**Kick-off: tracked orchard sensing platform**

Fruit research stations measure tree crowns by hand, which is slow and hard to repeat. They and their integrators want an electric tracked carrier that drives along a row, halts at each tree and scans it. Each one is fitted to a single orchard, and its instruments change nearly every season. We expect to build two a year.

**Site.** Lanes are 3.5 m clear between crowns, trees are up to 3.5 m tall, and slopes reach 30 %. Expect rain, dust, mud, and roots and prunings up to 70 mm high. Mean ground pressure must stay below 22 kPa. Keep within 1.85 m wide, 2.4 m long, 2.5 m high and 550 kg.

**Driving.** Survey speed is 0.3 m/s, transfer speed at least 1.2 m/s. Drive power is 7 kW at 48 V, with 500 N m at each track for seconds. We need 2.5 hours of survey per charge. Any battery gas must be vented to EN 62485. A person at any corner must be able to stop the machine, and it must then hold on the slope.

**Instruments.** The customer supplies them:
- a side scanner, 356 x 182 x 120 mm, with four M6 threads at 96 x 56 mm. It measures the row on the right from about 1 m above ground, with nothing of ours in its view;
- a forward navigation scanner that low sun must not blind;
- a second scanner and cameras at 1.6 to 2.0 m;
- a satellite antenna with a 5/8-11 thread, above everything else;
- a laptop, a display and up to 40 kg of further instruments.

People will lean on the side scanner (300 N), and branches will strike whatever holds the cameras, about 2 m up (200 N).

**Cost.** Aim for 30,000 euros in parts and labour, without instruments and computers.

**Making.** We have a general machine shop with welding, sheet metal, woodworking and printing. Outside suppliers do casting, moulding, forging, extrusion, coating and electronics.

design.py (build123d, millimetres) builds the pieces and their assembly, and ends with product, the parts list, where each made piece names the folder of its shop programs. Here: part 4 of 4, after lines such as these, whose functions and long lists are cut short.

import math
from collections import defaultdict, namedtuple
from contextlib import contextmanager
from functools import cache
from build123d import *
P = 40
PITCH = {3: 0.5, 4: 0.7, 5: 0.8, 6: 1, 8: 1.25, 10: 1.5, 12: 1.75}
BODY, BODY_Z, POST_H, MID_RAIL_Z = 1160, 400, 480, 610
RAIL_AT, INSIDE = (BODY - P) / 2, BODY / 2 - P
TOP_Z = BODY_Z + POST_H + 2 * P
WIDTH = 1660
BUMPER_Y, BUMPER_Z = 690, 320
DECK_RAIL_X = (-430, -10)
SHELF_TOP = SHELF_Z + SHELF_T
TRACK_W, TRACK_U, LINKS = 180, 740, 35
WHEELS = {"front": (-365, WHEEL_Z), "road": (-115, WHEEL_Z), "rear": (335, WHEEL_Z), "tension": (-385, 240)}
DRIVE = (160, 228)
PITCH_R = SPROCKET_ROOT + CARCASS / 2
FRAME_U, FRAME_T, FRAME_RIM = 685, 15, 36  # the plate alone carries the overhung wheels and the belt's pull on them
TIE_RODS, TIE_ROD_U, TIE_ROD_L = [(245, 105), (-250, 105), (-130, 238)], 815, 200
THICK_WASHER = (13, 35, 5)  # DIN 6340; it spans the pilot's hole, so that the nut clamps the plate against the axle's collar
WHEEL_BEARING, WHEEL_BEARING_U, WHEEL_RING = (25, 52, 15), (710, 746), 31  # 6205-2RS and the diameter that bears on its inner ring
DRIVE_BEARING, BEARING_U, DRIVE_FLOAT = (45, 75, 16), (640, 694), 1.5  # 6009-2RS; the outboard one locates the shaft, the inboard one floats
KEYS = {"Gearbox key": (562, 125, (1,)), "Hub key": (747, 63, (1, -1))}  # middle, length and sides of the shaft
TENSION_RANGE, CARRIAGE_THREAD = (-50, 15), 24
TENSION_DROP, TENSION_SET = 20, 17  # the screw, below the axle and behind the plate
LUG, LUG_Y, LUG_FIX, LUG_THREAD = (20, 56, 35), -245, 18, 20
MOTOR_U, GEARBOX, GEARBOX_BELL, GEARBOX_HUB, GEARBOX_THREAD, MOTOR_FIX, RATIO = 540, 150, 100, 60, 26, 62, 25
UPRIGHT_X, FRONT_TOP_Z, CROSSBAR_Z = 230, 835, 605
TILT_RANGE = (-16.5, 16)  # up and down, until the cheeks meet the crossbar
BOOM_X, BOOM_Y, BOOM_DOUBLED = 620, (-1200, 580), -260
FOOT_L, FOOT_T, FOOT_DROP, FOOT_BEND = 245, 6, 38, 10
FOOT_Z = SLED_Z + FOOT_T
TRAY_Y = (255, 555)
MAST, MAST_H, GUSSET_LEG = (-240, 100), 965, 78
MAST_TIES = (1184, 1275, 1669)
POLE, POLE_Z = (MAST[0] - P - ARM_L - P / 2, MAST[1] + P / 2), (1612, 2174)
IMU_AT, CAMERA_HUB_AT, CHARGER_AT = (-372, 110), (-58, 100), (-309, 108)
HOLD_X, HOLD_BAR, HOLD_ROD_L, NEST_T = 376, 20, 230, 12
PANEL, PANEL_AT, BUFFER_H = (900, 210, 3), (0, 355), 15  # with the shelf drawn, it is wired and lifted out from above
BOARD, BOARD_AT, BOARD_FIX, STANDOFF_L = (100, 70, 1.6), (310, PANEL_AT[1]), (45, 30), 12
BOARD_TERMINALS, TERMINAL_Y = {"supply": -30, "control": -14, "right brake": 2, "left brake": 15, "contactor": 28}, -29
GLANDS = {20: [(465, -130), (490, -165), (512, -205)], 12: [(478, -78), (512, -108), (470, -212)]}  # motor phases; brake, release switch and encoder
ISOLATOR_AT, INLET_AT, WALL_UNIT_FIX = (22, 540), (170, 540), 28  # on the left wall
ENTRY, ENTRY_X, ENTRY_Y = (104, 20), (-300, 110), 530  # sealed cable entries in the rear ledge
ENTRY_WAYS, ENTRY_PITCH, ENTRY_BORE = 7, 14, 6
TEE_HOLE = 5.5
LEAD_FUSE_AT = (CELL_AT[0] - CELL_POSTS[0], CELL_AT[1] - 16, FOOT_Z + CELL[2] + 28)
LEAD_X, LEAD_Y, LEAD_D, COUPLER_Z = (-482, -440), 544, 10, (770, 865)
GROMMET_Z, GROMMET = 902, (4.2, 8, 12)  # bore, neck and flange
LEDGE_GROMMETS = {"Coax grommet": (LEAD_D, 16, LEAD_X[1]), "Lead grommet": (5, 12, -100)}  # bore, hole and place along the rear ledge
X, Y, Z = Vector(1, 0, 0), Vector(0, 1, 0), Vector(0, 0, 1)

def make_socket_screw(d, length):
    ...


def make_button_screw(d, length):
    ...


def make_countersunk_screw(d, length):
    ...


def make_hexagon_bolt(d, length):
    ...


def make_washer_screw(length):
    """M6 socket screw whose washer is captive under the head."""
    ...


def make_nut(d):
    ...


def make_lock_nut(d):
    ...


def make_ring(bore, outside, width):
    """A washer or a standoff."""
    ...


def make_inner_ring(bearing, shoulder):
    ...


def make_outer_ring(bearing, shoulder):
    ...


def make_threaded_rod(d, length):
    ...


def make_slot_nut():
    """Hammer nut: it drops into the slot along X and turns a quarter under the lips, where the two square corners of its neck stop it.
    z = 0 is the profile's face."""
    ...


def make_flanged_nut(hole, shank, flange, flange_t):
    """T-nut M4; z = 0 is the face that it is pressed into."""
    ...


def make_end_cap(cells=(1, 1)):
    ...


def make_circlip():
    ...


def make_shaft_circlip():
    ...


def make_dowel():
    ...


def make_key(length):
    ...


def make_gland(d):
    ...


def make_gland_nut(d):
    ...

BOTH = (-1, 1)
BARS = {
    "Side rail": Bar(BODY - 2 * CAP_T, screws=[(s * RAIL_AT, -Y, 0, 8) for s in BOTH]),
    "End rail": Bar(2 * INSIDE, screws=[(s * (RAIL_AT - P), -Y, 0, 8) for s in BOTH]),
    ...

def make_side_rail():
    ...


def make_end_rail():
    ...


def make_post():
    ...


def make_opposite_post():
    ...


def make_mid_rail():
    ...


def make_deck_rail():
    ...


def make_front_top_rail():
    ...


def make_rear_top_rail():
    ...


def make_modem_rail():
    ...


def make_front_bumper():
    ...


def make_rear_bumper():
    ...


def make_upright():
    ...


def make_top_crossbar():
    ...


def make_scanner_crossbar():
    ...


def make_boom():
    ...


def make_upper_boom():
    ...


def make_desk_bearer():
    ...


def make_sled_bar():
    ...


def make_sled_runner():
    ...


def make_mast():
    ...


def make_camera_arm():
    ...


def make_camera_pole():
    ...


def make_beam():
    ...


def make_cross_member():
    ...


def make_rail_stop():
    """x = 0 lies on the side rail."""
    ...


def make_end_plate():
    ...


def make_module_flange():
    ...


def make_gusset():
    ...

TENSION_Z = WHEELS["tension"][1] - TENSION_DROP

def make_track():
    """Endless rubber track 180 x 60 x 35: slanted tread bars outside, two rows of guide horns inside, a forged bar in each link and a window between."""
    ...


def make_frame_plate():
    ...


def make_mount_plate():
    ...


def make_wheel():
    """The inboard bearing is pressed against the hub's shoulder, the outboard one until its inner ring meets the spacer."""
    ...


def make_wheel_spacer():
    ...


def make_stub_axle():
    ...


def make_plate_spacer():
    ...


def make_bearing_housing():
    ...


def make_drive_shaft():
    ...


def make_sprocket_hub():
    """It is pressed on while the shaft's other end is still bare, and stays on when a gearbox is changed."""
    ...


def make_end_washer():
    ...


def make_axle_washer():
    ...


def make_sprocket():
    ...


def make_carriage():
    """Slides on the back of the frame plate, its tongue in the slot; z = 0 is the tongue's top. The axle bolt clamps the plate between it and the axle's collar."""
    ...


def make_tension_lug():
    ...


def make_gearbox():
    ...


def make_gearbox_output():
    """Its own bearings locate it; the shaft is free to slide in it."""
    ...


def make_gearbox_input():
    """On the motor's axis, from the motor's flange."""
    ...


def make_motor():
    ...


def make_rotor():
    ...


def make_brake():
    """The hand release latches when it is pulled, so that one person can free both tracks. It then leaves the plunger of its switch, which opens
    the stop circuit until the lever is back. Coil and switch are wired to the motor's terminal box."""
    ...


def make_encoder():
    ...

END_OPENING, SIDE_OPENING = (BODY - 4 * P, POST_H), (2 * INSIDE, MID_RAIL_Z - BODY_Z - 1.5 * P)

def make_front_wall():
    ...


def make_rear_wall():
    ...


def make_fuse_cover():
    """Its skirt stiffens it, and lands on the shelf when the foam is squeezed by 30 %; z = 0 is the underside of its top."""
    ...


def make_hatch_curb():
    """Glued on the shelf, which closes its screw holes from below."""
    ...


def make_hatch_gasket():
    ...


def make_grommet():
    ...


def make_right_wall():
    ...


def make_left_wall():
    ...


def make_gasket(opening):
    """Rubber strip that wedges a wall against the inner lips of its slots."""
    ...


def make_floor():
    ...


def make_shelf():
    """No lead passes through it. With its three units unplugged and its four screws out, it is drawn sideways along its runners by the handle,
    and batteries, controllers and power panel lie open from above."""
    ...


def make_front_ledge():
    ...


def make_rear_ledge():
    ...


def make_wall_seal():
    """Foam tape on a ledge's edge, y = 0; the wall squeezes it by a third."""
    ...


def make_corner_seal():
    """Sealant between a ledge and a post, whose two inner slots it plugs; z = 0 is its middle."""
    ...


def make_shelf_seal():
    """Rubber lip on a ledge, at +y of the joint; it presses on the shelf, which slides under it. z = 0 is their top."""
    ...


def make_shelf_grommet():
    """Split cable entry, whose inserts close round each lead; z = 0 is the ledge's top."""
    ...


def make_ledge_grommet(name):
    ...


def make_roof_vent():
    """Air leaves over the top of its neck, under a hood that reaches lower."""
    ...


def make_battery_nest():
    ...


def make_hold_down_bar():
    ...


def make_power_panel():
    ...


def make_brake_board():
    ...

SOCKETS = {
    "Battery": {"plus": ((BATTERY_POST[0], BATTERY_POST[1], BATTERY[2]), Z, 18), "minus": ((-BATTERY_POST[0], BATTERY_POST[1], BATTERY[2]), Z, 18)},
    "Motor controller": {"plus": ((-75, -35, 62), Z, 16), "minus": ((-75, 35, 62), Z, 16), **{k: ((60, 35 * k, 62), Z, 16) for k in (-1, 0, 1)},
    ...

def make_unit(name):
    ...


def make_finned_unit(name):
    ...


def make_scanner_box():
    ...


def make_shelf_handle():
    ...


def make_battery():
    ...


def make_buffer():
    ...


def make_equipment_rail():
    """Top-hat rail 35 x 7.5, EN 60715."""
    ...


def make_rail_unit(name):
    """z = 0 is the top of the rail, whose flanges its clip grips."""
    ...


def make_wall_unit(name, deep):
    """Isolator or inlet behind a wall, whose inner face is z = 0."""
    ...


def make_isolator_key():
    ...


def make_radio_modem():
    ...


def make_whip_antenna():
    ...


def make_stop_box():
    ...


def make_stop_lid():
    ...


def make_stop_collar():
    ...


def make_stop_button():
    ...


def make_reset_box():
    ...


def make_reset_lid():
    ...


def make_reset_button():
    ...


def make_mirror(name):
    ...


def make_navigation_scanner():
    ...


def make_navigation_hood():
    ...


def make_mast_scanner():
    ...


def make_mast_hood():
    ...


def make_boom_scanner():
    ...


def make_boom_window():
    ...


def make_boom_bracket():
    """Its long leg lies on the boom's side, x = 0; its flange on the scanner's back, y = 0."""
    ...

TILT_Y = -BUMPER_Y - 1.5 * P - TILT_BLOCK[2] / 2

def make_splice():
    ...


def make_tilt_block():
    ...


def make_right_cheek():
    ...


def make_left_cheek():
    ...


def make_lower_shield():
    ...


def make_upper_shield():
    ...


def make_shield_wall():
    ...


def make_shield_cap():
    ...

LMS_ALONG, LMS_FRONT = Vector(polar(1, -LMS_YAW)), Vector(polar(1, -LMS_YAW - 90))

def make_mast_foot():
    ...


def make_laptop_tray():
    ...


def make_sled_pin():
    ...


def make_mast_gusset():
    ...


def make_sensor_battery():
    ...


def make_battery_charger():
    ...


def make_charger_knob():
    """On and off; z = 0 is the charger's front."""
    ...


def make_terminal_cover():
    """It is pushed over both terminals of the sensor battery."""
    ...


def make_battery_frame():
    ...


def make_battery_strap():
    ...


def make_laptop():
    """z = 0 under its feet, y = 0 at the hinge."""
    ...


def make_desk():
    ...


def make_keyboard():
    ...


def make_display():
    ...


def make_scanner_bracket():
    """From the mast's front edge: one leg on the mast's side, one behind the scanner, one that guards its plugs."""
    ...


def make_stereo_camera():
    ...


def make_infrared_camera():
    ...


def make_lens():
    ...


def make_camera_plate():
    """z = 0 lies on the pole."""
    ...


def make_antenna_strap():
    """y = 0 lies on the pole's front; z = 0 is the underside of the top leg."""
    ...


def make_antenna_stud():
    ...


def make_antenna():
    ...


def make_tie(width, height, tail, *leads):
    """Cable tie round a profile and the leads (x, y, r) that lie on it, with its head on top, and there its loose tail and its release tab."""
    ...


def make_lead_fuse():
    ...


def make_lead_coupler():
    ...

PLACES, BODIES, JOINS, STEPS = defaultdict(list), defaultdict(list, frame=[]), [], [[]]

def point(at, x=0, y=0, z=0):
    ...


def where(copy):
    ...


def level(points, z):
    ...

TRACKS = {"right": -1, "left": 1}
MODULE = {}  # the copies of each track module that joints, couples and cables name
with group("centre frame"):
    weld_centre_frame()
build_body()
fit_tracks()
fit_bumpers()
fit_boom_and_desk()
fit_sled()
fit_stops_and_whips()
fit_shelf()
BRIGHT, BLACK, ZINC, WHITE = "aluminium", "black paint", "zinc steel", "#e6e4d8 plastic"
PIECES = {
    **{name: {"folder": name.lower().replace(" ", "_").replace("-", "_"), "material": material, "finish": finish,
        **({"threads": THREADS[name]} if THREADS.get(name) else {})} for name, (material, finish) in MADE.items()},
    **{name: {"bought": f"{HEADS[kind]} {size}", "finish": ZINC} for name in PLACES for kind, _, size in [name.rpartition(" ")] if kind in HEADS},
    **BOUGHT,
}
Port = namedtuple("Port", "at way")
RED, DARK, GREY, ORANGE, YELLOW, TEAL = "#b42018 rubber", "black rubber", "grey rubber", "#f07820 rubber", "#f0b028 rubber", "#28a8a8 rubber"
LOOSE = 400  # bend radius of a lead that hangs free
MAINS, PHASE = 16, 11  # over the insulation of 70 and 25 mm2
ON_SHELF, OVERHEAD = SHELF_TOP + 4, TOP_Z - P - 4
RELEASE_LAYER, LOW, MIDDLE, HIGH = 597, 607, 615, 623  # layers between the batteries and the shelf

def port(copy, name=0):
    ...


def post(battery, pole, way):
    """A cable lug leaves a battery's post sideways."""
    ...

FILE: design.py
def terminal(name):
    return Port(point(where("Brake board-1"), BOARD_TERMINALS[name], TERMINAL_Y, BOARD[2] + 4), -Y)


def fuse(k):
    return port("Fuse terminals-1", k)


def relay(k):
    return port("Safety relay-1", k)


def computer(k):
    return port("Computer-1", k)


def switch(k):
    return port("Network switch-1", k)


def lead(d, finish, start, end, *way, bend=None, on="frame"):
    """A cable that leaves each port straight and runs by the rounded corners of its way; a lone number is the height at which it crosses over."""
    way = [Vector(at) if isinstance(at, (tuple, Vector)) else level([tuple((start.at + end.at) / 2)[:2]], at)[0] for at in way]
    run_outs = [p.at + p.way * (at - p.at).dot(p.way) for p, at in zip((start, end), way[:1] + way[-1:])]
    path = [start.at, *run_outs[:1], *way, *run_outs[1:], end.at]
    path = path[:1] + [b for a, b in zip(path, path[1:]) if (b - a).length > 0.5]
    path = path[:1] + [b for a, b, c in zip(path, path[1:], path[2:]) if (b - a).get_angle(c - b) > 0.1] + path[-1:]
    legs = [b - a for a, b in zip(path, path[1:])]
    turns = [0] + [math.tan(math.radians(a.get_angle(b)) / 2) for a, b in zip(legs, legs[1:])] + [0]
    room = [leg.length / (a + b or 1) for leg, a, b in zip(legs, turns, turns[1:])]
    stations = [(path[0], legs[0])]
    for k in range(1, len(legs)):
        reach = turns[k] * min(bend or 5 * d, room[k - 1], room[k])
        stations += [(path[k] - legs[k - 1].normalized() * reach, legs[k - 1]), (path[k] + legs[k].normalized() * reach, legs[k])]
    stations.append((path[-1], legs[-1]))
    stations = stations[:1] + [b for a, b in zip(stations, stations[1:]) if (b[0] - a[0]).length > 0.05]
    return {"d": d, "finish": finish, "through": [["frame" if k else on, at, heading.normalized()] for k, (at, heading) in enumerate(stations)]}


def coil(centre, axis, across, half, pitch, quarters):
    """The corners of a lead that is wound about an axis."""
    return [Vector(centre) + axis * pitch * k / 4 + (across * a + axis.cross(across) * b) * half for k in range(quarters)
        for a, b in [((1, -1), (1, 1), (-1, 1), (-1, -1))[k % 4]]]


def drop(x, y, top, bottom):
    return [(x, y, top), (x, y, bottom)]


def entry(k, way, bottom, top=ON_SHELF + 30):
    """Down through one way of a cable entry, and under the rear runner."""
    return drop(ENTRY_X[k] + ENTRY_PITCH * (way - ENTRY_WAYS // 2), ENTRY_Y, top, bottom)


def power_leads():
    right, left, bar = "Motor controller-1", "Motor controller-2", "Return bar-1"
    fuse_out, first_in, second_out = port("Main fuse-1", "out"), port("Contactor-1", "in"), port("Contactor-2", "out")
    wall, over = ISOLATOR_AT[1], post(2, "plus", Y).at.Z
    leads = [
        lead(MAINS, DARK, post(4, "plus", -X), post(3, "minus", X)),
        lead(MAINS, DARK, post(3, "plus", -Y), post(1, "minus", Y)),
        lead(MAINS, DARK, post(1, "plus", X), post(2, "minus", -X)),
        lead(MAINS, RED, post(2, "plus", Y), port("Main fuse-1", "in"), (322, -150, over)),
        lead(MAINS, RED, fuse_out, port("Isolator-1", "in"), (200, -85, wall), (255, 4, wall)),
        lead(MAINS, RED, port("Isolator-1", "out"), first_in, (420, 40, wall), (360, 30, wall), (215, 30, wall)),
        lead(MAINS, RED, port("Contactor-1", "out"), port("Contactor-2", "in"), 541),
        lead(MAINS, RED, second_out, port(left, "plus"), 565),
        lead(MAINS, RED, second_out, port(right, "plus"), 570),
        lead(MAINS, DARK, post(4, "minus", -Y), port(bar, 3), (322, 12, over), (-55, 12, over)),
        lead(MAINS, DARK, port(bar, 4), port(left, "minus"), 595),
        lead(MAINS, DARK, port(bar, 0), port(right, "minus"), 530),
        lead(6, RED, first_in, port("Branch fuse-1", "in"), 510),
        lead(6, RED, fuse_out, port("Branch fuse-2", "in"), 475),
        lead(6, RED, port("Charging inlet-1", "plus"), port("Branch fuse-2", "out"), *drop(470, 158, wall, HIGH)),
        lead(6, DARK, port("Charging inlet-1", "minus"), port(bar, 2), *drop(450, 182, wall, HIGH)),
        lead(6, RED, port("Branch fuse-1", "out"), fuse(0), *drop(-195, -85, 475, LOW)),
        lead(6, DARK, port(bar, 1), fuse(1), LOW),
    ]
    for holder, end in (("Lead fuse-1", "out"), ("Lead fuse-2", "in")):
        at = where(holder).position
        leads += [lead(3, RED, port("Contactor-2", end), Port(at, Z), 502), lead(3, RED, Port(at, -Z), port("Precharge resistor-1", end))]
    return leads


def drive_leads(side):
    s, mine = TRACKS[side], MODULE[side]
    controller, output = f"Motor controller-{1 + (s > 0)}", terminal(f"{side} brake")
    plug, release = port(mine["motor"], "brake"), port(mine["motor"], "release")
    *pair, (encoder_u, encoder_y) = GLANDS[12]
    (brake_u, brake_y), (release_u, release_y) = pair[::s]  # the inner plug's lead takes the inner gland
    phases = []
    for k, (u, y) in enumerate(GLANDS[20]):  # each has 50 or more of straight lead behind its plug
        phase = port(mine["motor"], s * (k - 1))
        phases.append(lead(PHASE, ORANGE, port(controller, s * (k - 1)), phase, *drop(s * u, y, 520 + 22 * k, phase.at.Z),
            phase.at + phase.way * (70 + 12 * k), bend=38))
    return phases + [
        lead(6, GREY, port(controller, "encoder"), port(mine["encoder"]), *drop(s * encoder_u, encoder_y, 500, 295), bend=25),
        lead(6, DARK, output, plug, (s * brake_u, 243, output.at.Z), *drop(s * brake_u, brake_y, output.at.Z, plug.at.Z), plug.at + plug.way * 25, bend=25),
        lead(6, GREY, release, relay(f"{side} release"), release.at + release.way * 25, *drop(s * release_u, release_y, release.at.Z, 470),
            *drop(s * release_u, 265, 470, RELEASE_LAYER), (relay(f"{side} release").at.X + s * 40, 265, RELEASE_LAYER), bend=25),
        lead(5, GREY, computer(6 + s), port(controller, "bus"), HIGH if s < 0 else MIDDLE),
    ]


def panel_leads():
    board, front = terminal("supply").at.Z, PANEL_AT[1] - 100
    return [
        *[lead(3.5, RED if k % 4 < 2 else DARK, fuse(n), port(f"Converter {24 if k < 4 else 12} V-1", k % 4), 567 + 5 * (k // 2))
            for k, n in enumerate((5, 17, 4, 16, 3, 15, 2, 14))],
        lead(5, DARK, fuse(11), relay(4), 591),
        lead(5, DARK, fuse(6), computer(0), (-400, 340, 530), (-390, front + 15, 530), (-80, front + 15, 530)),
        lead(5, DARK, relay(5), terminal("supply"), (230, 355, 580), *drop(280, 290, 520, board)),
        lead(5, GREY, relay(3), computer(1), 572),
        lead(5, GREY, computer(10), terminal("control"), (220, front, 530), *drop(296, front, 490, board)),
        lead(5, DARK, terminal("contactor"), port("Contactor-2", "coil"), *drop(338, 290, board, LOW)),
        lead(5, DARK, relay(1), port("Contactor-1", "coil"), MIDDLE),
        lead(5, GREY, relay(0), port("Contactor-2", "mirror"), MIDDLE),
        lead(5, GREY, relay(2), port("Contactor-1", "mirror"), LOW),
    ]


def stop_leads():
    low, beside, turn, boxes = TOP_Z - P / 2, RAIL_AT - P / 2 - 3, 470, port("Stop box-1").at.Z
    wound, inward = coil((DECK_RAIL_X[0], -210, low), Y, Z, P / 2 + 7, 32, 20), port("Reset box-1", -1).at.X
    modem_rail = DECK_RAIL_X[1] + P / 2 + 3
    return [
        lead(5, RED, port("Stop box-1"), relay(6), (-760, -turn, boxes), (-680, -beside, low), (-457, -beside, low), (-457, -240, low), *wound,
            (-457, -50, 980), (-403, -42, 967), (-390, -20, 760), (-340, 250, ON_SHELF), (-328, 440, ON_SHELF), *entry(0, 1, 576), bend=17),
        lead(5, "white rubber", port("Stop box-2"), relay(8), (-760, turn, boxes), (-680, beside, low), (-605, beside, low), (-545, 505, ON_SHELF + 25),
            (-410, 495, ON_SHELF + 25), *entry(0, 0, 584, ON_SHELF + 25)),
        # the third button's channels pass through the reset box, and go on in one sheath with its pair
        lead(5, DARK, port("Stop box-3"), port("Reset box-1", 1), (760, -turn, boxes)),
        lead(5, DARK, port("Reset box-1", -1), relay(7), *drop(inward, -turn, boxes, low), (inward, -beside, low), (modem_rail, -beside, low),
            (modem_rail, 500, low), *entry(1, 4, 578, 900), bend=17),
        lead(5, DARK, port("Stop box-4"), relay(9), (760, turn, boxes), (680, beside, low), (600, beside, low), (220, beside, low),
            *entry(1, 6, 584, low)),
    ]


def shelf_leads():
    box, receiver, modem = "Scanner box-1", "Satellite receiver-1", "Radio modem-1"
    high, low = port(box).at.Z, port(receiver).at.Z
    leads = [
        lead(6, GREY, port(box, 2), computer(4), (68, 445, high), *entry(1, 0, 540, high)),
        lead(6, DARK, port(box, 1), fuse(10), (82, 415, high), *entry(1, 1, 566, high)),
        lead(5, DARK, port(receiver, 3), fuse(9), (96, 317, low), *entry(1, 2, 572, low + 5)),
        lead(5, GREY, port(receiver, 2), computer(3), (110, 299, low), *entry(1, 3, 532, low + 5)),
        lead(5, DARK, port(modem, 0), port(receiver, 1), (-55, -60, 940), (10, -40, 800), (30, 200, 700), (30, 281, low), bend=LOOSE),
        lead(5, DARK, switch(6), fuse(12), (-140, -100, 664), (-140, 20, ON_SHELF), (-286, 230, ON_SHELF), (-286, 440, ON_SHELF), *entry(0, 4, 545)),
        lead(6, GREY, switch(5), computer(2), (-125, -124, 664), (-125, 25, ON_SHELF), (-272, 236, ON_SHELF), (-272, 440, ON_SHELF),
            *entry(0, 5, 540), (-240, 475, 540), (20, 460, 540), bend=20),
    ]
    for k, x in enumerate(LEAD_X, 1):
        whip, coupler = port(f"Whip antenna-{k}"), Port(Vector(x, LEAD_Y, COUPLER_Z[1]), Z)
        leads.append(lead(4, DARK, whip, coupler, whip.at - whip.way * (whip.at.Z - GROMMET_Z) / whip.way.Z, (x, RAIL_AT + 5, GROMMET_Z), bend=13))
        leads.append(lead(LEAD_D, DARK, Port(coupler.at, -Z), Port(Vector(x, LEAD_Y, COUPLER_Z[0]), Z)))
    to_modem, to_computer = (Port(Vector(x, LEAD_Y, COUPLER_Z[0]), -Z) for x in LEAD_X)
    on_ledge = SHELF_TOP + LEAD_D / 2
    return leads + [
        lead(LEAD_D, DARK, to_modem, port(modem, 1), (LEAD_X[0], LEAD_Y, 735), (-470, 506, on_ledge + 3), (-380, 506, on_ledge), (-60, 506, on_ledge),
            *drop(-2, 506, on_ledge, OVERHEAD - 10), (-2, -50, OVERHEAD - 10), (-20, -100, 895), (-90, -120, 940), bend=35),
        lead(LEAD_D, DARK, to_computer, computer(9), (LEAD_X[1], LEAD_Y, 735), *drop(LEAD_X[1], ENTRY_Y, 680, 520), (-380, 500, 520), (160, 500, 520),
            (160, 400, 545)),
    ]


def front_leads():
    behind, over = -BUMPER_Y + P / 2 + 4, TOP_Z + 12
    modem_rail, wire = DECK_RAIL_X[1] - 12, 3
    cord = Vector(BODY / 2 + 4, -RAIL_AT - 10, 578), Vector(594, -BUMPER_Y + 5, BUMPER_Z + P + 10)
    pull, front, under = (cord[1] - cord[0]).normalized(), -BUMPER_Y - P / 2 - wire, BUMPER_Z - P / 2 - wire

    def up_and_in(x):
        return [*drop(x, behind, 600, FRONT_TOP_Z + 12), (x, -BODY / 2 - 8, over), (x, 16 - INSIDE, over)]

    return [
        lead(6, TEAL, port("Navigation scanner-1", "data"), switch(0), (-36, -895, 395), (-65, -865, 345), (-140, -820, 345), (-190, -765, 405),
            (-203, -715, 480), (-202, behind + 2, 525), *up_and_in(-222), *drop(-222, 16 - INSIDE, 920, ON_SHELF), (-130, -330, ON_SHELF),
            (-130, -244, 664), bend=LOOSE, on="navigation head"),
        lead(6, GREY, port("Navigation scanner-1", "supply"), fuse(8), (10, -925, 305), (-50, -890, 210), (-155, -830, 210), (-220, -770, 305),
            (-200, -720, 400), (-202, behind + 4, 460), *up_and_in(-238), (-238, 16 - INSIDE, OVERHEAD - 8), (-190, -510, OVERHEAD - 8),
            (modem_rail - 40, -480, OVERHEAD - 8), (modem_rail, -440, OVERHEAD), (modem_rail, 440, OVERHEAD), (modem_rail - 40, 500, OVERHEAD),
            (-220, 500, OVERHEAD), *entry(0, 3, 530, OVERHEAD), (-306, 480, 530), bend=LOOSE, on="navigation head"),
        # elastic cord from the post to the bumper, and its wire hook
        lead(8, "#7858c0 rubber", Port(cord[0], pull), Port(cord[1], -pull)),
        lead(wire, ZINC, Port(cord[1], pull), Port(Vector(596, -BUMPER_Y + 10, under), -Y), cord[1] + pull * 12, *drop(596, front, BUMPER_Z + P / 2 + wire, under),
            bend=3 * wire),
    ]


def boom_leads():
    side, low = BOOM_X + P / 2 + 4.2, TOP_Z + P / 2
    scanner = port("Boom scanner-1")
    return [
        lead(8, DARK, scanner, port("Scanner box-1", 0), scanner.at + scanner.way * 28, (700, -1315, 790), (660, -1270, 790), (680, -1200, 860),
            (side + 16, -1130, low), (side, -1085, low), (side, BOOM_Y[1], low), (720, BOOM_Y[1], low), (720, 490, low), (600, 420, 860),
            (180, 385, 760), (60, 385, 725), (20, 385, 701)),
    ]


def mast_leads():
    side, leave = MAST[0] + P + 3.2, MAST_TIES[1] - 25

    def down(k, top, bottom=leave):
        """In the k-th lane under the ties."""
        return drop(side, MAST[1] + 6.4 * k - 16, top, bottom)

    def round_bracket(name, k, bottom):
        plug = port("Mast scanner-1", name)
        return [plug.at + plug.way * 25, plug.at + plug.way * 25 - LMS_FRONT * 120, *down(k, plug.at.Z, bottom)]

    def off_the_sled(y, bottom=800):
        return [(-60, y, 1170), *drop(50, y + 10, 1040, bottom)]

    stereo, infrared = port("Stereo camera-1"), [port(f"Infrared camera-{k}") for k in (1, 2)]
    front = (MAST[0] - P - 3.2, MAST[1] - 28)
    jacks, over_cell, hub = port("Laptop-1").at.Z, LEAD_FUSE_AT[2], "Camera hub-1"
    slack = coil((-452, 265, 1040), -X, Y, 62, 14, 13)
    charger = {name: port("Battery charger-1", name) for name in SOCKETS["Battery charger"]}
    supply, over_strap, gap = charger["supply"].at, charger["load plus"].at.Z, (FOOT_L + TRAY_Y[0]) / 2

    def behind_mast(name, y):
        at = charger[name].at
        return [(at.X, y, at.Z), (LEAD_FUSE_AT[0], y, at.Z)]

    return [
        lead(6, ORANGE, port("Mast scanner-1", "supply"), fuse(7), *round_bracket("supply", 1, leave), *off_the_sled(130, OVERHEAD),
            (DECK_RAIL_X[1] - 3, 220, OVERHEAD), (DECK_RAIL_X[1] - 3, 515, OVERHEAD), (-200, 515, OVERHEAD), *entry(0, 6, 552, OVERHEAD)),
        lead(6, YELLOW, port("Mast scanner-1", "data"), computer(8), *round_bracket("data", 0, 1650), (side + 14, 95, 1620), (side + 14, 158, 1590),
            (-298, 158, 1550), (front[0], 100, 1490), *drop(*front, 1400, 1125), (-366, -40, 1060), (-490, -40, 980), (-480, -40, 846),
            (-270, 390, ON_SHELF + 12), (-314, 465, ON_SHELF + 55), *entry(0, 2, 490, ON_SHELF + 55),
            (-290, 470, 490), (140, 470, 490), (140, 420, 524), bend=90),
        lead(6, DARK, port("Antenna-1"), port("Satellite receiver-1", 0), (POLE[0], 164, 2150), (-360, 146, 2080), (-360, 146, 1935),
            (-168, 148, 1935), (-180, 110, 1880), *down(2, 1840, 1160), (side + 10, 150, 1135), (-215, 185, 1110), *slack, (-496, 327, 900),
            (-150, 130, 890), (-10, 190, 720), (10, 263, 673), bend=62),
        lead(5, GREY, infrared[1], switch(1), (-180, 176, 1880), *down(3, 1800), *off_the_sled(100), (-60, -220, 700), (-130, -220, 664)),
        lead(5, GREY, infrared[0], switch(2), *drop(-320, 176, 1680, 1860), (-170, 176, 1860), *down(4, 1760), *off_the_sled(112), (-50, -196, 700),
            (-130, -196, 664)),
        lead(5, GREY, stereo, port(hub, 3), (-325, 79, stereo.at.Z), (-290, 50, 1880), (-180, 50, 1905), (-170, 110, 1860), *down(5, 1740, leave - 40),
            (-130, 135, 1165), (CAMERA_HUB_AT[0], 124, 1125)),
        lead(5, GREY, port(hub, 2), port("Laptop-1", 0), (-30, 135, 1105), (-75, 238, 1095), (-410, 240, 1090), (-410, 330, jacks)),
        lead(4, "white rubber", port("Inertial unit-1"), port("Laptop-1", 1), (-440, 150, port("Inertial unit-1").at.Z), (-430, 360, jacks)),
        lead(5, GREY, port("Laptop-1", 2), switch(3), *drop(-470, 390, jacks, 912), (-100, 100, 900), (-40, -172, 700), (-130, -172, 664), bend=50),
        lead(3, RED, port("Sensor battery-1", 0), Port(Vector(LEAD_FUSE_AT), -Y), over_cell),
        lead(3, RED, charger["cell plus"], Port(Vector(LEAD_FUSE_AT), Y), *behind_mast("cell plus", 170)),
        lead(3, DARK, charger["cell minus"], port("Sensor battery-1", 1), *behind_mast("cell minus", 178), (-112, 160, over_cell), (-112, 115, over_cell)),
        lead(3, RED, charger["load plus"], port(hub, 1), *behind_mast("load plus", 186), (-100, 150, over_strap), (-94, 112, over_strap), (-84, 95, 1125)),
        lead(3, DARK, charger["load minus"], port(hub, 0), *behind_mast("load minus", 194), (-88, 160, over_strap), (-78, 105, over_strap)),
        lead(5, DARK, charger["supply"], fuse(13), *drop(supply.X, gap, supply.Z, OVERHEAD + 19),
            *drop(LEDGE_GROMMETS["Lead grommet"][2], ENTRY_Y, OVERHEAD + 19, 505), (-200, 485, 505), (-330, 440, 512)),
        lead(3, RED, port(hub, 1), port("Display-1", 0), (-20, 120, 1092), (52, 300, 1014), (58, 515, 1014), (352, 515, 1019)),
        lead(3, DARK, port(hub, 0), port("Display-1", 1), (-12, 104, 1092), (58, 296, 1014), (64, 519, 1014), (362, 519, 1019)),
        lead(5, DARK, port("Display-1", 2), computer(6), (420, 490, 1019), (430, 490, 905), (138, 490, 890), *entry(1, 5, 550, 890)),
    ]


CABLES = power_leads() + drive_leads("right") + drive_leads("left") + panel_leads() + stop_leads() + shelf_leads() + front_leads() + boom_leads() + mast_leads()


def copies(name, piece):
    return [at * piece for at in PLACES[name]]


if __name__ == "__main__":
    assembly = Compound(children=[
        *copies("Cross member", make_cross_member()),  # Cross member
        *copies("Beam", make_beam()),  # Beam
        *copies("End plate", make_end_plate()),  # End plate
        *copies("Module flange", make_module_flange()),  # Module flange
        *copies("Gusset", make_gusset()),  # Gusset
        *copies("Side rail", make_side_rail()),  # Side rail
        *copies("Rail stop", make_rail_stop()),  # Rail stop
        *copies("Slot nut", make_slot_nut()),  # Slot nut
        *copies("End cap", make_end_cap()),  # End cap
        *copies("End rail", make_end_rail()),  # End rail
        *copies("Post", make_post()),  # Post
        *copies("Opposite post", make_opposite_post()),  # Opposite post
        *copies("Floor", make_floor()),  # Floor
        *copies("Motor controller", make_finned_unit("Motor controller")),  # Motor controller
        *copies("Main fuse", make_unit("Main fuse")),  # Main fuse
        *copies("Branch fuse", make_unit("Branch fuse")),  # Branch fuse
        *copies("Contactor", make_unit("Contactor")),  # Contactor
        *copies("Precharge resistor", make_unit("Precharge resistor")),  # Precharge resistor
        *copies("Return bar", make_unit("Return bar")),  # Return bar
        *copies("Gland M20", make_gland(20)),  # Gland M20
        *copies("Gland nut M20", make_gland_nut(20)),  # Gland nut M20
        *copies("Gland M12", make_gland(12)),  # Gland M12
        *copies("Gland nut M12", make_gland_nut(12)),  # Gland nut M12
        *copies("Buffer", make_buffer()),  # Buffer
        *copies("Power panel", make_power_panel()),  # Power panel
        *copies("Computer", make_finned_unit("Computer")),  # Computer
        *copies("Equipment rail", make_equipment_rail()),  # Equipment rail
        *copies("Fuse terminals", make_rail_unit("Fuse terminals")),  # Fuse terminals
        *copies("Converter 24 V", make_rail_unit("Converter 24 V")),  # Converter 24 V
        *copies("Converter 12 V", make_rail_unit("Converter 12 V")),  # Converter 12 V
        *copies("Safety relay", make_rail_unit("Safety relay")),  # Safety relay
        *copies("Lock nut M4", make_lock_nut(4)),  # Lock nut M4
        *copies("Standoff", make_ring(3, 6, STANDOFF_L)),  # Standoff
        *copies("Brake board", make_brake_board()),  # Brake board
        *copies("Battery nest", make_battery_nest()),  # Battery nest
        *copies("Hold-down rod", make_threaded_rod(8, HOLD_ROD_L)),  # Hold-down rod
        *copies("Lock nut M8", make_lock_nut(8)),  # Lock nut M8
        *copies("Nut M8", make_nut(8)),  # Nut M8
        *copies("Battery", make_battery()),  # Battery
        *copies("Hold-down bar", make_hold_down_bar()),  # Hold-down bar
        *copies("Right wall", make_right_wall()),  # Right wall
        *copies("Left wall", make_left_wall()),  # Left wall
        *copies("Isolator", make_wall_unit("Isolator", 50)),  # Isolator
        *copies("Isolator key", make_isolator_key()),  # Isolator key
        *copies("Charging inlet", make_wall_unit("Charging inlet", 40)),  # Charging inlet
        *copies("Mid rail", make_mid_rail()),  # Mid rail
        *copies("Deck rail", make_deck_rail()),  # Deck rail
        *copies("Side gasket", make_gasket(SIDE_OPENING)),  # Side gasket
        *copies("Front wall", make_front_wall()),  # Front wall
        *copies("Rear wall", make_rear_wall()),  # Rear wall
        *copies("Grommet", make_grommet()),  # Grommet
        *copies("Front ledge", make_front_ledge()),  # Front ledge
        *copies("Rear ledge", make_rear_ledge()),  # Rear ledge
        *copies("Wall seal", make_wall_seal()),  # Wall seal
        *copies("Corner seal", make_corner_seal()),  # Corner seal
        *copies("Coax grommet", make_ledge_grommet("Coax grommet")),  # Coax grommet
        *copies("Lead grommet", make_ledge_grommet("Lead grommet")),  # Lead grommet
        *copies("Shelf", make_shelf()),  # Shelf
        *copies("Shelf grommet", make_shelf_grommet()),  # Shelf grommet
        *copies("Shelf seal", make_shelf_seal()),  # Shelf seal
        *copies("Network switch", make_unit("Network switch")),  # Network switch
        *copies("Scanner box", make_scanner_box()),  # Scanner box
        *copies("Satellite receiver", make_unit("Satellite receiver")),  # Satellite receiver
        *copies("Shelf handle", make_shelf_handle()),  # Shelf handle
        *copies("Roof vent", make_roof_vent()),  # Roof vent
        *copies("Hatch curb", make_hatch_curb()),  # Hatch curb
        *copies("Tee nut", make_flanged_nut(TEE_HOLE, 8, 15, 1.2)),  # Tee nut
        *copies("Hatch gasket", make_hatch_gasket()),  # Hatch gasket
        *copies("Fuse cover", make_fuse_cover()),  # Fuse cover
        *copies("Front top rail", make_front_top_rail()),  # Front top rail
        *copies("Rail tie", make_tie(P, P, 0, (P / 2 + 3, 0, 2.7))),  # Rail tie

        *copies("End gasket", make_gasket(END_OPENING)),  # End gasket
        *copies("Rear top rail", make_rear_top_rail()),  # Rear top rail
        *copies("Modem rail", make_modem_rail()),  # Modem rail
        *copies("Radio modem", make_radio_modem()),  # Radio modem
        *copies("Frame plate", make_frame_plate()),  # Frame plate
        *copies("Bearing housing", make_bearing_housing()),  # Bearing housing
        *copies("Drive bearing inner ring", make_inner_ring(DRIVE_BEARING, 55)),  # Drive bearing inner ring
        *copies("Drive bearing outer ring", make_outer_ring(DRIVE_BEARING, 55)),  # Drive bearing outer ring
        *copies("Drive shaft", make_drive_shaft()),  # Drive shaft
        *copies("Tension lug", make_tension_lug()),  # Tension lug
        *copies("Nut M12", make_nut(12)),  # Nut M12
        *copies("Carriage", make_carriage()),  # Carriage
        *copies("Wheel", make_wheel()),  # Wheel
        *copies("Wheel spacer", make_wheel_spacer()),  # Wheel spacer
        *copies("Wheel bearing inner ring", make_inner_ring(WHEEL_BEARING, 34)),  # Wheel bearing inner ring
        *copies("Wheel bearing outer ring", make_outer_ring(WHEEL_BEARING, 34)),  # Wheel bearing outer ring
        *copies("Circlip", make_circlip()),  # Circlip
        *copies("Shaft circlip", make_shaft_circlip()),  # Shaft circlip
        *copies("Stub axle", make_stub_axle()),  # Stub axle
        *copies("Axle washer", make_axle_washer()),  # Axle washer
        *copies("Thick washer", make_ring(*THICK_WASHER)),  # Thick washer
        *copies("Lock nut M12", make_lock_nut(12)),  # Lock nut M12
        *copies("Tie rod", make_threaded_rod(12, TIE_ROD_L)),  # Tie rod
        *copies("Plate spacer", make_plate_spacer()),  # Plate spacer
        *copies("Mount plate", make_mount_plate()),  # Mount plate
        *copies("Dowel", make_dowel()),  # Dowel
        *copies("Gearbox key", make_key(KEYS["Gearbox key"][1])),  # Gearbox key
        *copies("Hub key", make_key(KEYS["Hub key"][1])),  # Hub key
        *copies("Gearbox", make_gearbox()),  # Gearbox
        *copies("Gearbox output", make_gearbox_output()),  # Gearbox output
        *copies("Gearbox input", make_gearbox_input()),  # Gearbox input
        *copies("Sprocket hub", make_sprocket_hub()),  # Sprocket hub
        *copies("Sprocket", make_sprocket()),  # Sprocket
        *copies("End washer", make_end_washer()),  # End washer
        *copies("Motor", make_motor()),  # Motor
        *copies("Rotor", make_rotor()),  # Rotor
        *copies("Brake", make_brake()),  # Brake
        *copies("Encoder", make_encoder()),  # Encoder
        *copies("Track", make_track()),  # Track
        *copies("Front bumper", make_front_bumper()),  # Front bumper
        *copies("Upright", make_upright()),  # Upright
        *copies("Top crossbar", make_top_crossbar()),  # Top crossbar
        *copies("Splice", make_splice()),  # Splice
        *copies("Rear bumper", make_rear_bumper()),  # Rear bumper
        *copies("Upright tie", make_tie(P, P, 0, *[(P / 2 + 4, 8 * s, 3.2) for s in BOTH])),  # Upright tie
        *copies("Scanner crossbar", make_scanner_crossbar()),  # Scanner crossbar
        *copies("Tilt block", make_tilt_block()),  # Tilt block
        *copies("Navigation scanner", make_navigation_scanner()),  # Navigation scanner
        *copies("Navigation mirror", make_mirror("Navigation mirror")),  # Navigation mirror
        *copies("Navigation hood", make_navigation_hood()),  # Navigation hood
        *copies("Right cheek", make_right_cheek()),  # Right cheek
        *copies("Left cheek", make_left_cheek()),  # Left cheek
        *copies("Lower shield", make_lower_shield()),  # Lower shield
        *copies("Shield wall", make_shield_wall()),  # Shield wall
        *copies("Upper shield", make_upper_shield()),  # Upper shield
        *copies("Shield cap", make_shield_cap()),  # Shield cap
        *copies("Boom", make_boom()),  # Boom
        *copies("Upper boom", make_upper_boom()),  # Upper boom
        *copies("Boom scanner", make_boom_scanner()),  # Boom scanner
        *copies("Boom mirror", make_mirror("Boom mirror")),  # Boom mirror
        *copies("Boom window", make_boom_window()),  # Boom window
        *copies("Boom bracket", make_boom_bracket()),  # Boom bracket
        *copies("Boom tie", make_tie(P, 2 * P, 28, (P / 2 + 4.2, -P / 2, 4.4))),  # Boom tie
        *copies("Boom band", make_tie(P, 2 * P, 0, (P / 2 + 4.2, -P / 2, 4.4))),  # Boom band
        *copies("Rear boom tie", make_tie(P, P, 0, (P / 2 + 4.2, 0, 4.4))),  # Rear boom tie
        *copies("Desk bearer", make_desk_bearer()),  # Desk bearer
        *copies("Desk", make_desk()),  # Desk
        *copies("Display", make_display()),  # Display
        *copies("Keyboard", make_keyboard()),  # Keyboard
        *copies("Sled bar", make_sled_bar()),  # Sled bar
        *copies("Sled runner", make_sled_runner()),  # Sled runner
        *copies("Mast foot", make_mast_foot()),  # Mast foot
        *copies("Mast", make_mast()),  # Mast
        *copies("Mast cap", make_end_cap(BARS["Mast"].cells)),  # Mast cap
        *copies("Mast gusset", make_mast_gusset()),  # Mast gusset
        *copies("Inertial unit", make_unit("Inertial unit")),  # Inertial unit
        *copies("Camera hub", make_unit("Camera hub")),  # Camera hub
        *copies("Battery charger", make_battery_charger()),  # Battery charger
        *copies("Charger knob", make_charger_knob()),  # Charger knob
        *copies("Battery frame", make_battery_frame()),  # Battery frame
        *copies("Sensor battery", make_sensor_battery()),  # Sensor battery
        *copies("Terminal cover", make_terminal_cover()),  # Terminal cover
        *copies("Battery strap", make_battery_strap()),  # Battery strap
        *copies("Scanner bracket", make_scanner_bracket()),  # Scanner bracket
        *copies("Mast scanner", make_mast_scanner()),  # Mast scanner
        *copies("Mast mirror", make_mirror("Mast mirror")),  # Mast mirror
        *copies("Mast hood", make_mast_hood()),  # Mast hood
        *copies("Camera arm", make_camera_arm()),  # Camera arm
        *copies("Camera pole", make_camera_pole()),  # Camera pole
        *copies("Stereo camera", make_stereo_camera()),  # Stereo camera
        *copies("Camera plate", make_camera_plate()),  # Camera plate
        *copies("Infrared camera", make_infrared_camera()),  # Infrared camera
        *copies("Lens", make_lens()),  # Lens
        *copies("Antenna strap", make_antenna_strap()),  # Antenna strap
        *copies("Antenna stud", make_antenna_stud()),  # Antenna stud
        *copies("Antenna", make_antenna()),  # Antenna
        *copies("Mast tie", make_tie(2 * P, 2 * P, 0, (P + 3.2, 28, 3.4), *[(-P - 3.2, 16 * s, 3.4) for s in BOTH])),  # Mast tie
        *copies("Laptop tray", make_laptop_tray()),  # Laptop tray
        *copies("Sled pin", make_sled_pin()),  # Sled pin
        *copies("Laptop", make_laptop()),  # Laptop
        *copies("Stop box", make_stop_box()),  # Stop box
        *copies("Stop lid", make_stop_lid()),  # Stop lid
        *copies("Stop collar", make_stop_collar()),  # Stop collar
        *copies("Stop button", make_stop_button()),  # Stop button
        *copies("Reset box", make_reset_box()),  # Reset box
        *copies("Reset lid", make_reset_lid()),  # Reset lid
        *copies("Reset button", make_reset_button()),  # Reset button
        *copies("Whip antenna", make_whip_antenna()),  # Whip antenna
        *copies("Lead coupler", make_lead_coupler()),  # Lead coupler
        *copies("Lead fuse", make_lead_fuse()),  # Lead fuse
        *copies("Button screw M3x6", make_button_screw(3, 6)),  # Button screw M3x6
        *copies("Button screw M3x8", make_button_screw(3, 8)),  # Button screw M3x8
        *copies("Button screw M4x10", make_button_screw(4, 10)),  # Button screw M4x10
        *copies("Button screw M4x12", make_button_screw(4, 12)),  # Button screw M4x12
        *copies("Button screw M4x20", make_button_screw(4, 20)),  # Button screw M4x20
        *copies("Button screw M4x25", make_button_screw(4, 25)),  # Button screw M4x25
        *copies("Button screw M5x12", make_button_screw(5, 12)),  # Button screw M5x12
        *copies("Button screw M6x12", make_button_screw(6, 12)),  # Button screw M6x12
        *copies("Button screw M6x16", make_button_screw(6, 16)),  # Button screw M6x16
        *copies("Button screw M6x20", make_button_screw(6, 20)),  # Button screw M6x20
        *copies("Button screw M6x25", make_button_screw(6, 25)),  # Button screw M6x25
        *copies("Button screw M6x30", make_button_screw(6, 30)),  # Button screw M6x30
        *copies("Button screw M6x8", make_button_screw(6, 8)),  # Button screw M6x8
        *copies("Button screw M8x16", make_button_screw(8, 16)),  # Button screw M8x16
        *copies("Countersunk screw M4x12", make_countersunk_screw(4, 12)),  # Countersunk screw M4x12
        *copies("Countersunk screw M6x16", make_countersunk_screw(6, 16)),  # Countersunk screw M6x16
        *copies("Hexagon bolt M10x25", make_hexagon_bolt(10, 25)),  # Hexagon bolt M10x25
        *copies("Hexagon bolt M12x110", make_hexagon_bolt(12, 110)),  # Hexagon bolt M12x110
        *copies("Hexagon bolt M12x130", make_hexagon_bolt(12, 130)),  # Hexagon bolt M12x130
        *copies("Socket screw M12x20", make_socket_screw(12, 20)),  # Socket screw M12x20
        *copies("Socket screw M4x40", make_socket_screw(4, 40)),  # Socket screw M4x40
        *copies("Socket screw M6x12", make_socket_screw(6, 12)),  # Socket screw M6x12
        *copies("Socket screw M6x16", make_socket_screw(6, 16)),  # Socket screw M6x16
        *copies("Socket screw M6x50", make_socket_screw(6, 50)),  # Socket screw M6x50
        *copies("Socket screw M8x25", make_socket_screw(8, 25)),  # Socket screw M8x25
        *copies("Socket screw M8x50", make_socket_screw(8, 50)),  # Socket screw M8x50
        *copies("Socket screw M8x90", make_socket_screw(8, 90)),  # Socket screw M8x90
        *copies("Washer screw M6x12", make_washer_screw(12)),  # Washer screw M6x12
        *copies("Washer screw M6x40", make_washer_screw(40)),  # Washer screw M6x40
        *copies("Washer screw M6x80", make_washer_screw(80)),  # Washer screw M6x80
    ])

    def hinge(name, moves, at, axis, on="frame", **more):
        return {"name": name, "type": "hinge", "on": on, "moves": moves, "at": at, "axis": axis, **more}

    joints, couples, drives, stops = [], [], [], []
    for side, s in TRACKS.items():
        mine, track, tensioner, screw = MODULE[side], f"{side} track", f"{side} tensioner", f"{side} tension screw"
        joints += [
            hinge(track, f"{side} sprocket", (s * TRACK_U, *DRIVE), X),
            hinge(f"{side} rotor", f"{side} rotor", (s * MOTOR_U, *DRIVE), Y),
            # with the axle bolt slack, the screw sets the belt; the bolt then clamps the carriage to the plate
            hinge(screw, screw, (s * (FRAME_U - TENSION_SET), LUG_Y, TENSION_Z), Y, range=[360 * mm / PITCH[12] for mm in TENSION_RANGE]),
            {"name": tensioner, "type": "slide", "on": "frame", "moves": f"{side} carriage", "at": (s * FRAME_U, *WHEELS["tension"]), "axis": -Y,
                "range": TENSION_RANGE, "holds_by": [mine["tension axle"], mine["plate"]]},
            *[hinge(f"{side} {name} wheel", f"{side} {name} wheel", (s * TRACK_U, *at), X, f"{side} carriage" if name == "tension" else "frame")
                for name, at in WHEELS.items()],
        ]
        couples += [
            {"follows": f"{side} rotor", "drive": track, "ratio": s * RATIO, "between": [mine["input"], mine["output"]], "unit": True},
            {"follows": tensioner, "drive": screw, "ratio": PITCH[12] / 360, "between": [mine["carriage"], mine["screw"]]},
            *[{"follows": f"{side} {name} wheel", "drive": track, "between": [mine[name], mine["sprocket"]], "belt": mine["track"]}
                for name in WHEELS],
        ]
        stops += [{"joint": tensioner, "at": end, "between": [mine["carriage"], mine["plate"]]} for end in TENSION_RANGE]
        # 11.1 N m at 3000 rpm, twice that for a moment, through 25:1 at 90%
        drives.append({"joint": track, "by": [mine["motor"], mine["rotor"]], "rated": 250, "peak": 500, "speed": 3000 * 6 / RATIO, "brake": True})
    # the pivot screws squeeze the cheeks against the block
    joints.append(hinge("scanner tilt", "navigation head", (0, TILT_Y, CROSSBAR_Z), X, range=TILT_RANGE, holds_by=["Right cheek-1", "Tilt block-1"]))
    stops += [{"joint": "scanner tilt", "at": end, "between": ["Right cheek-1", "Scanner crossbar-1"]} for end in TILT_RANGE]
    for name, hertz, on in (("Navigation", 50, "navigation head"), ("Mast", 25, "frame"), ("Boom", 12.5, "frame")):
        at, mirror = where(f"{name} mirror-1"), f"{name.lower()} mirror"
        joints.append(hinge(mirror, mirror, at.position, point(at, z=1) - at.position, on))
        drives.append({"joint": mirror, "by": [f"{name} scanner-1", f"{name} mirror-1"], "rated": 0.03, "peak": 0.06, "speed": 360 * hertz})
    for k, at in enumerate(PLACES["Stop button"], 1):
        joints.append({"name": f"stop button {k}", "type": "slide", "on": "frame", "moves": f"stop button {k}", "at": point(at, z=58), "axis": -Z,
            "range": [0, 4], "holds_by": [f"Stop button-{k}", f"Stop collar-{k}"]})
    joints.append({"name": "reset button", "type": "slide", "on": "frame", "moves": "reset button", "at": point(where("Reset button-1"), z=43), "axis": -Z,
        "range": [0, 3], "holds_by": ["Reset button-1", "Reset lid-1"]})
    joints.append(hinge("isolator", "isolator key", where("Isolator key-1").position, X, range=[0, 90], holds_by=["Isolator key-1", "Isolator-1"]))
    joints.append(hinge("charger switch", "charger knob", where("Charger knob-1").position, Y, range=[0, 90], holds_by=["Charger knob-1", "Battery charger-1"]))

    def driven(way):
        return {"roll": way, **{f"{side} track": math.degrees(way / PITCH_R) for side in TRACKS}}

    def scanning(turns):
        return {f"{name} mirror": 360 * turns for name in ("navigation", "mast", "boom")}

    product = {
        "name": "Tracked orchard sensing platform",
        "yearly": 2,
        "pieces": PIECES,
        "bodies": BODIES,
        "joins": JOINS,
        "joints": joints,
        "couples": couples,
        "stops": stops,
        "drives": drives,
        "rolls": {"along": -Y, "wheels": []},
        "tools": [{"on": "Mast foot-1", "at": (*MAST, FOOT_Z), "payload_kg": 40}],
        "cables": CABLES,
        "order": STEPS[0],
        "show": [
            {"move": {**driven(750), **scanning(3)}, "seconds": 2.5, "steady": True},
            {"move": scanning(4), "seconds": 1, "steady": True},
            {"move": {**driven(1500), **scanning(7)}, "seconds": 2.5, "steady": True},
        ],
        "spec": {
            "grams": 425000,
            "size": [WIDTH, None, 2270],
            "volts": 48,
            "watts": 7000,
            "loads": [
                {"joint": "right track", "newton_metres": 500},
                {"on": "Boom scanner-1", "newtons": 300, "way": -Z},  # a hand leans on it
                {"on": "Mast-1", "newtons": 200, "way": Y, "at": (*MAST, FOOT_Z + MAST_H)},  # a branch strikes it
            ],
        },
    }
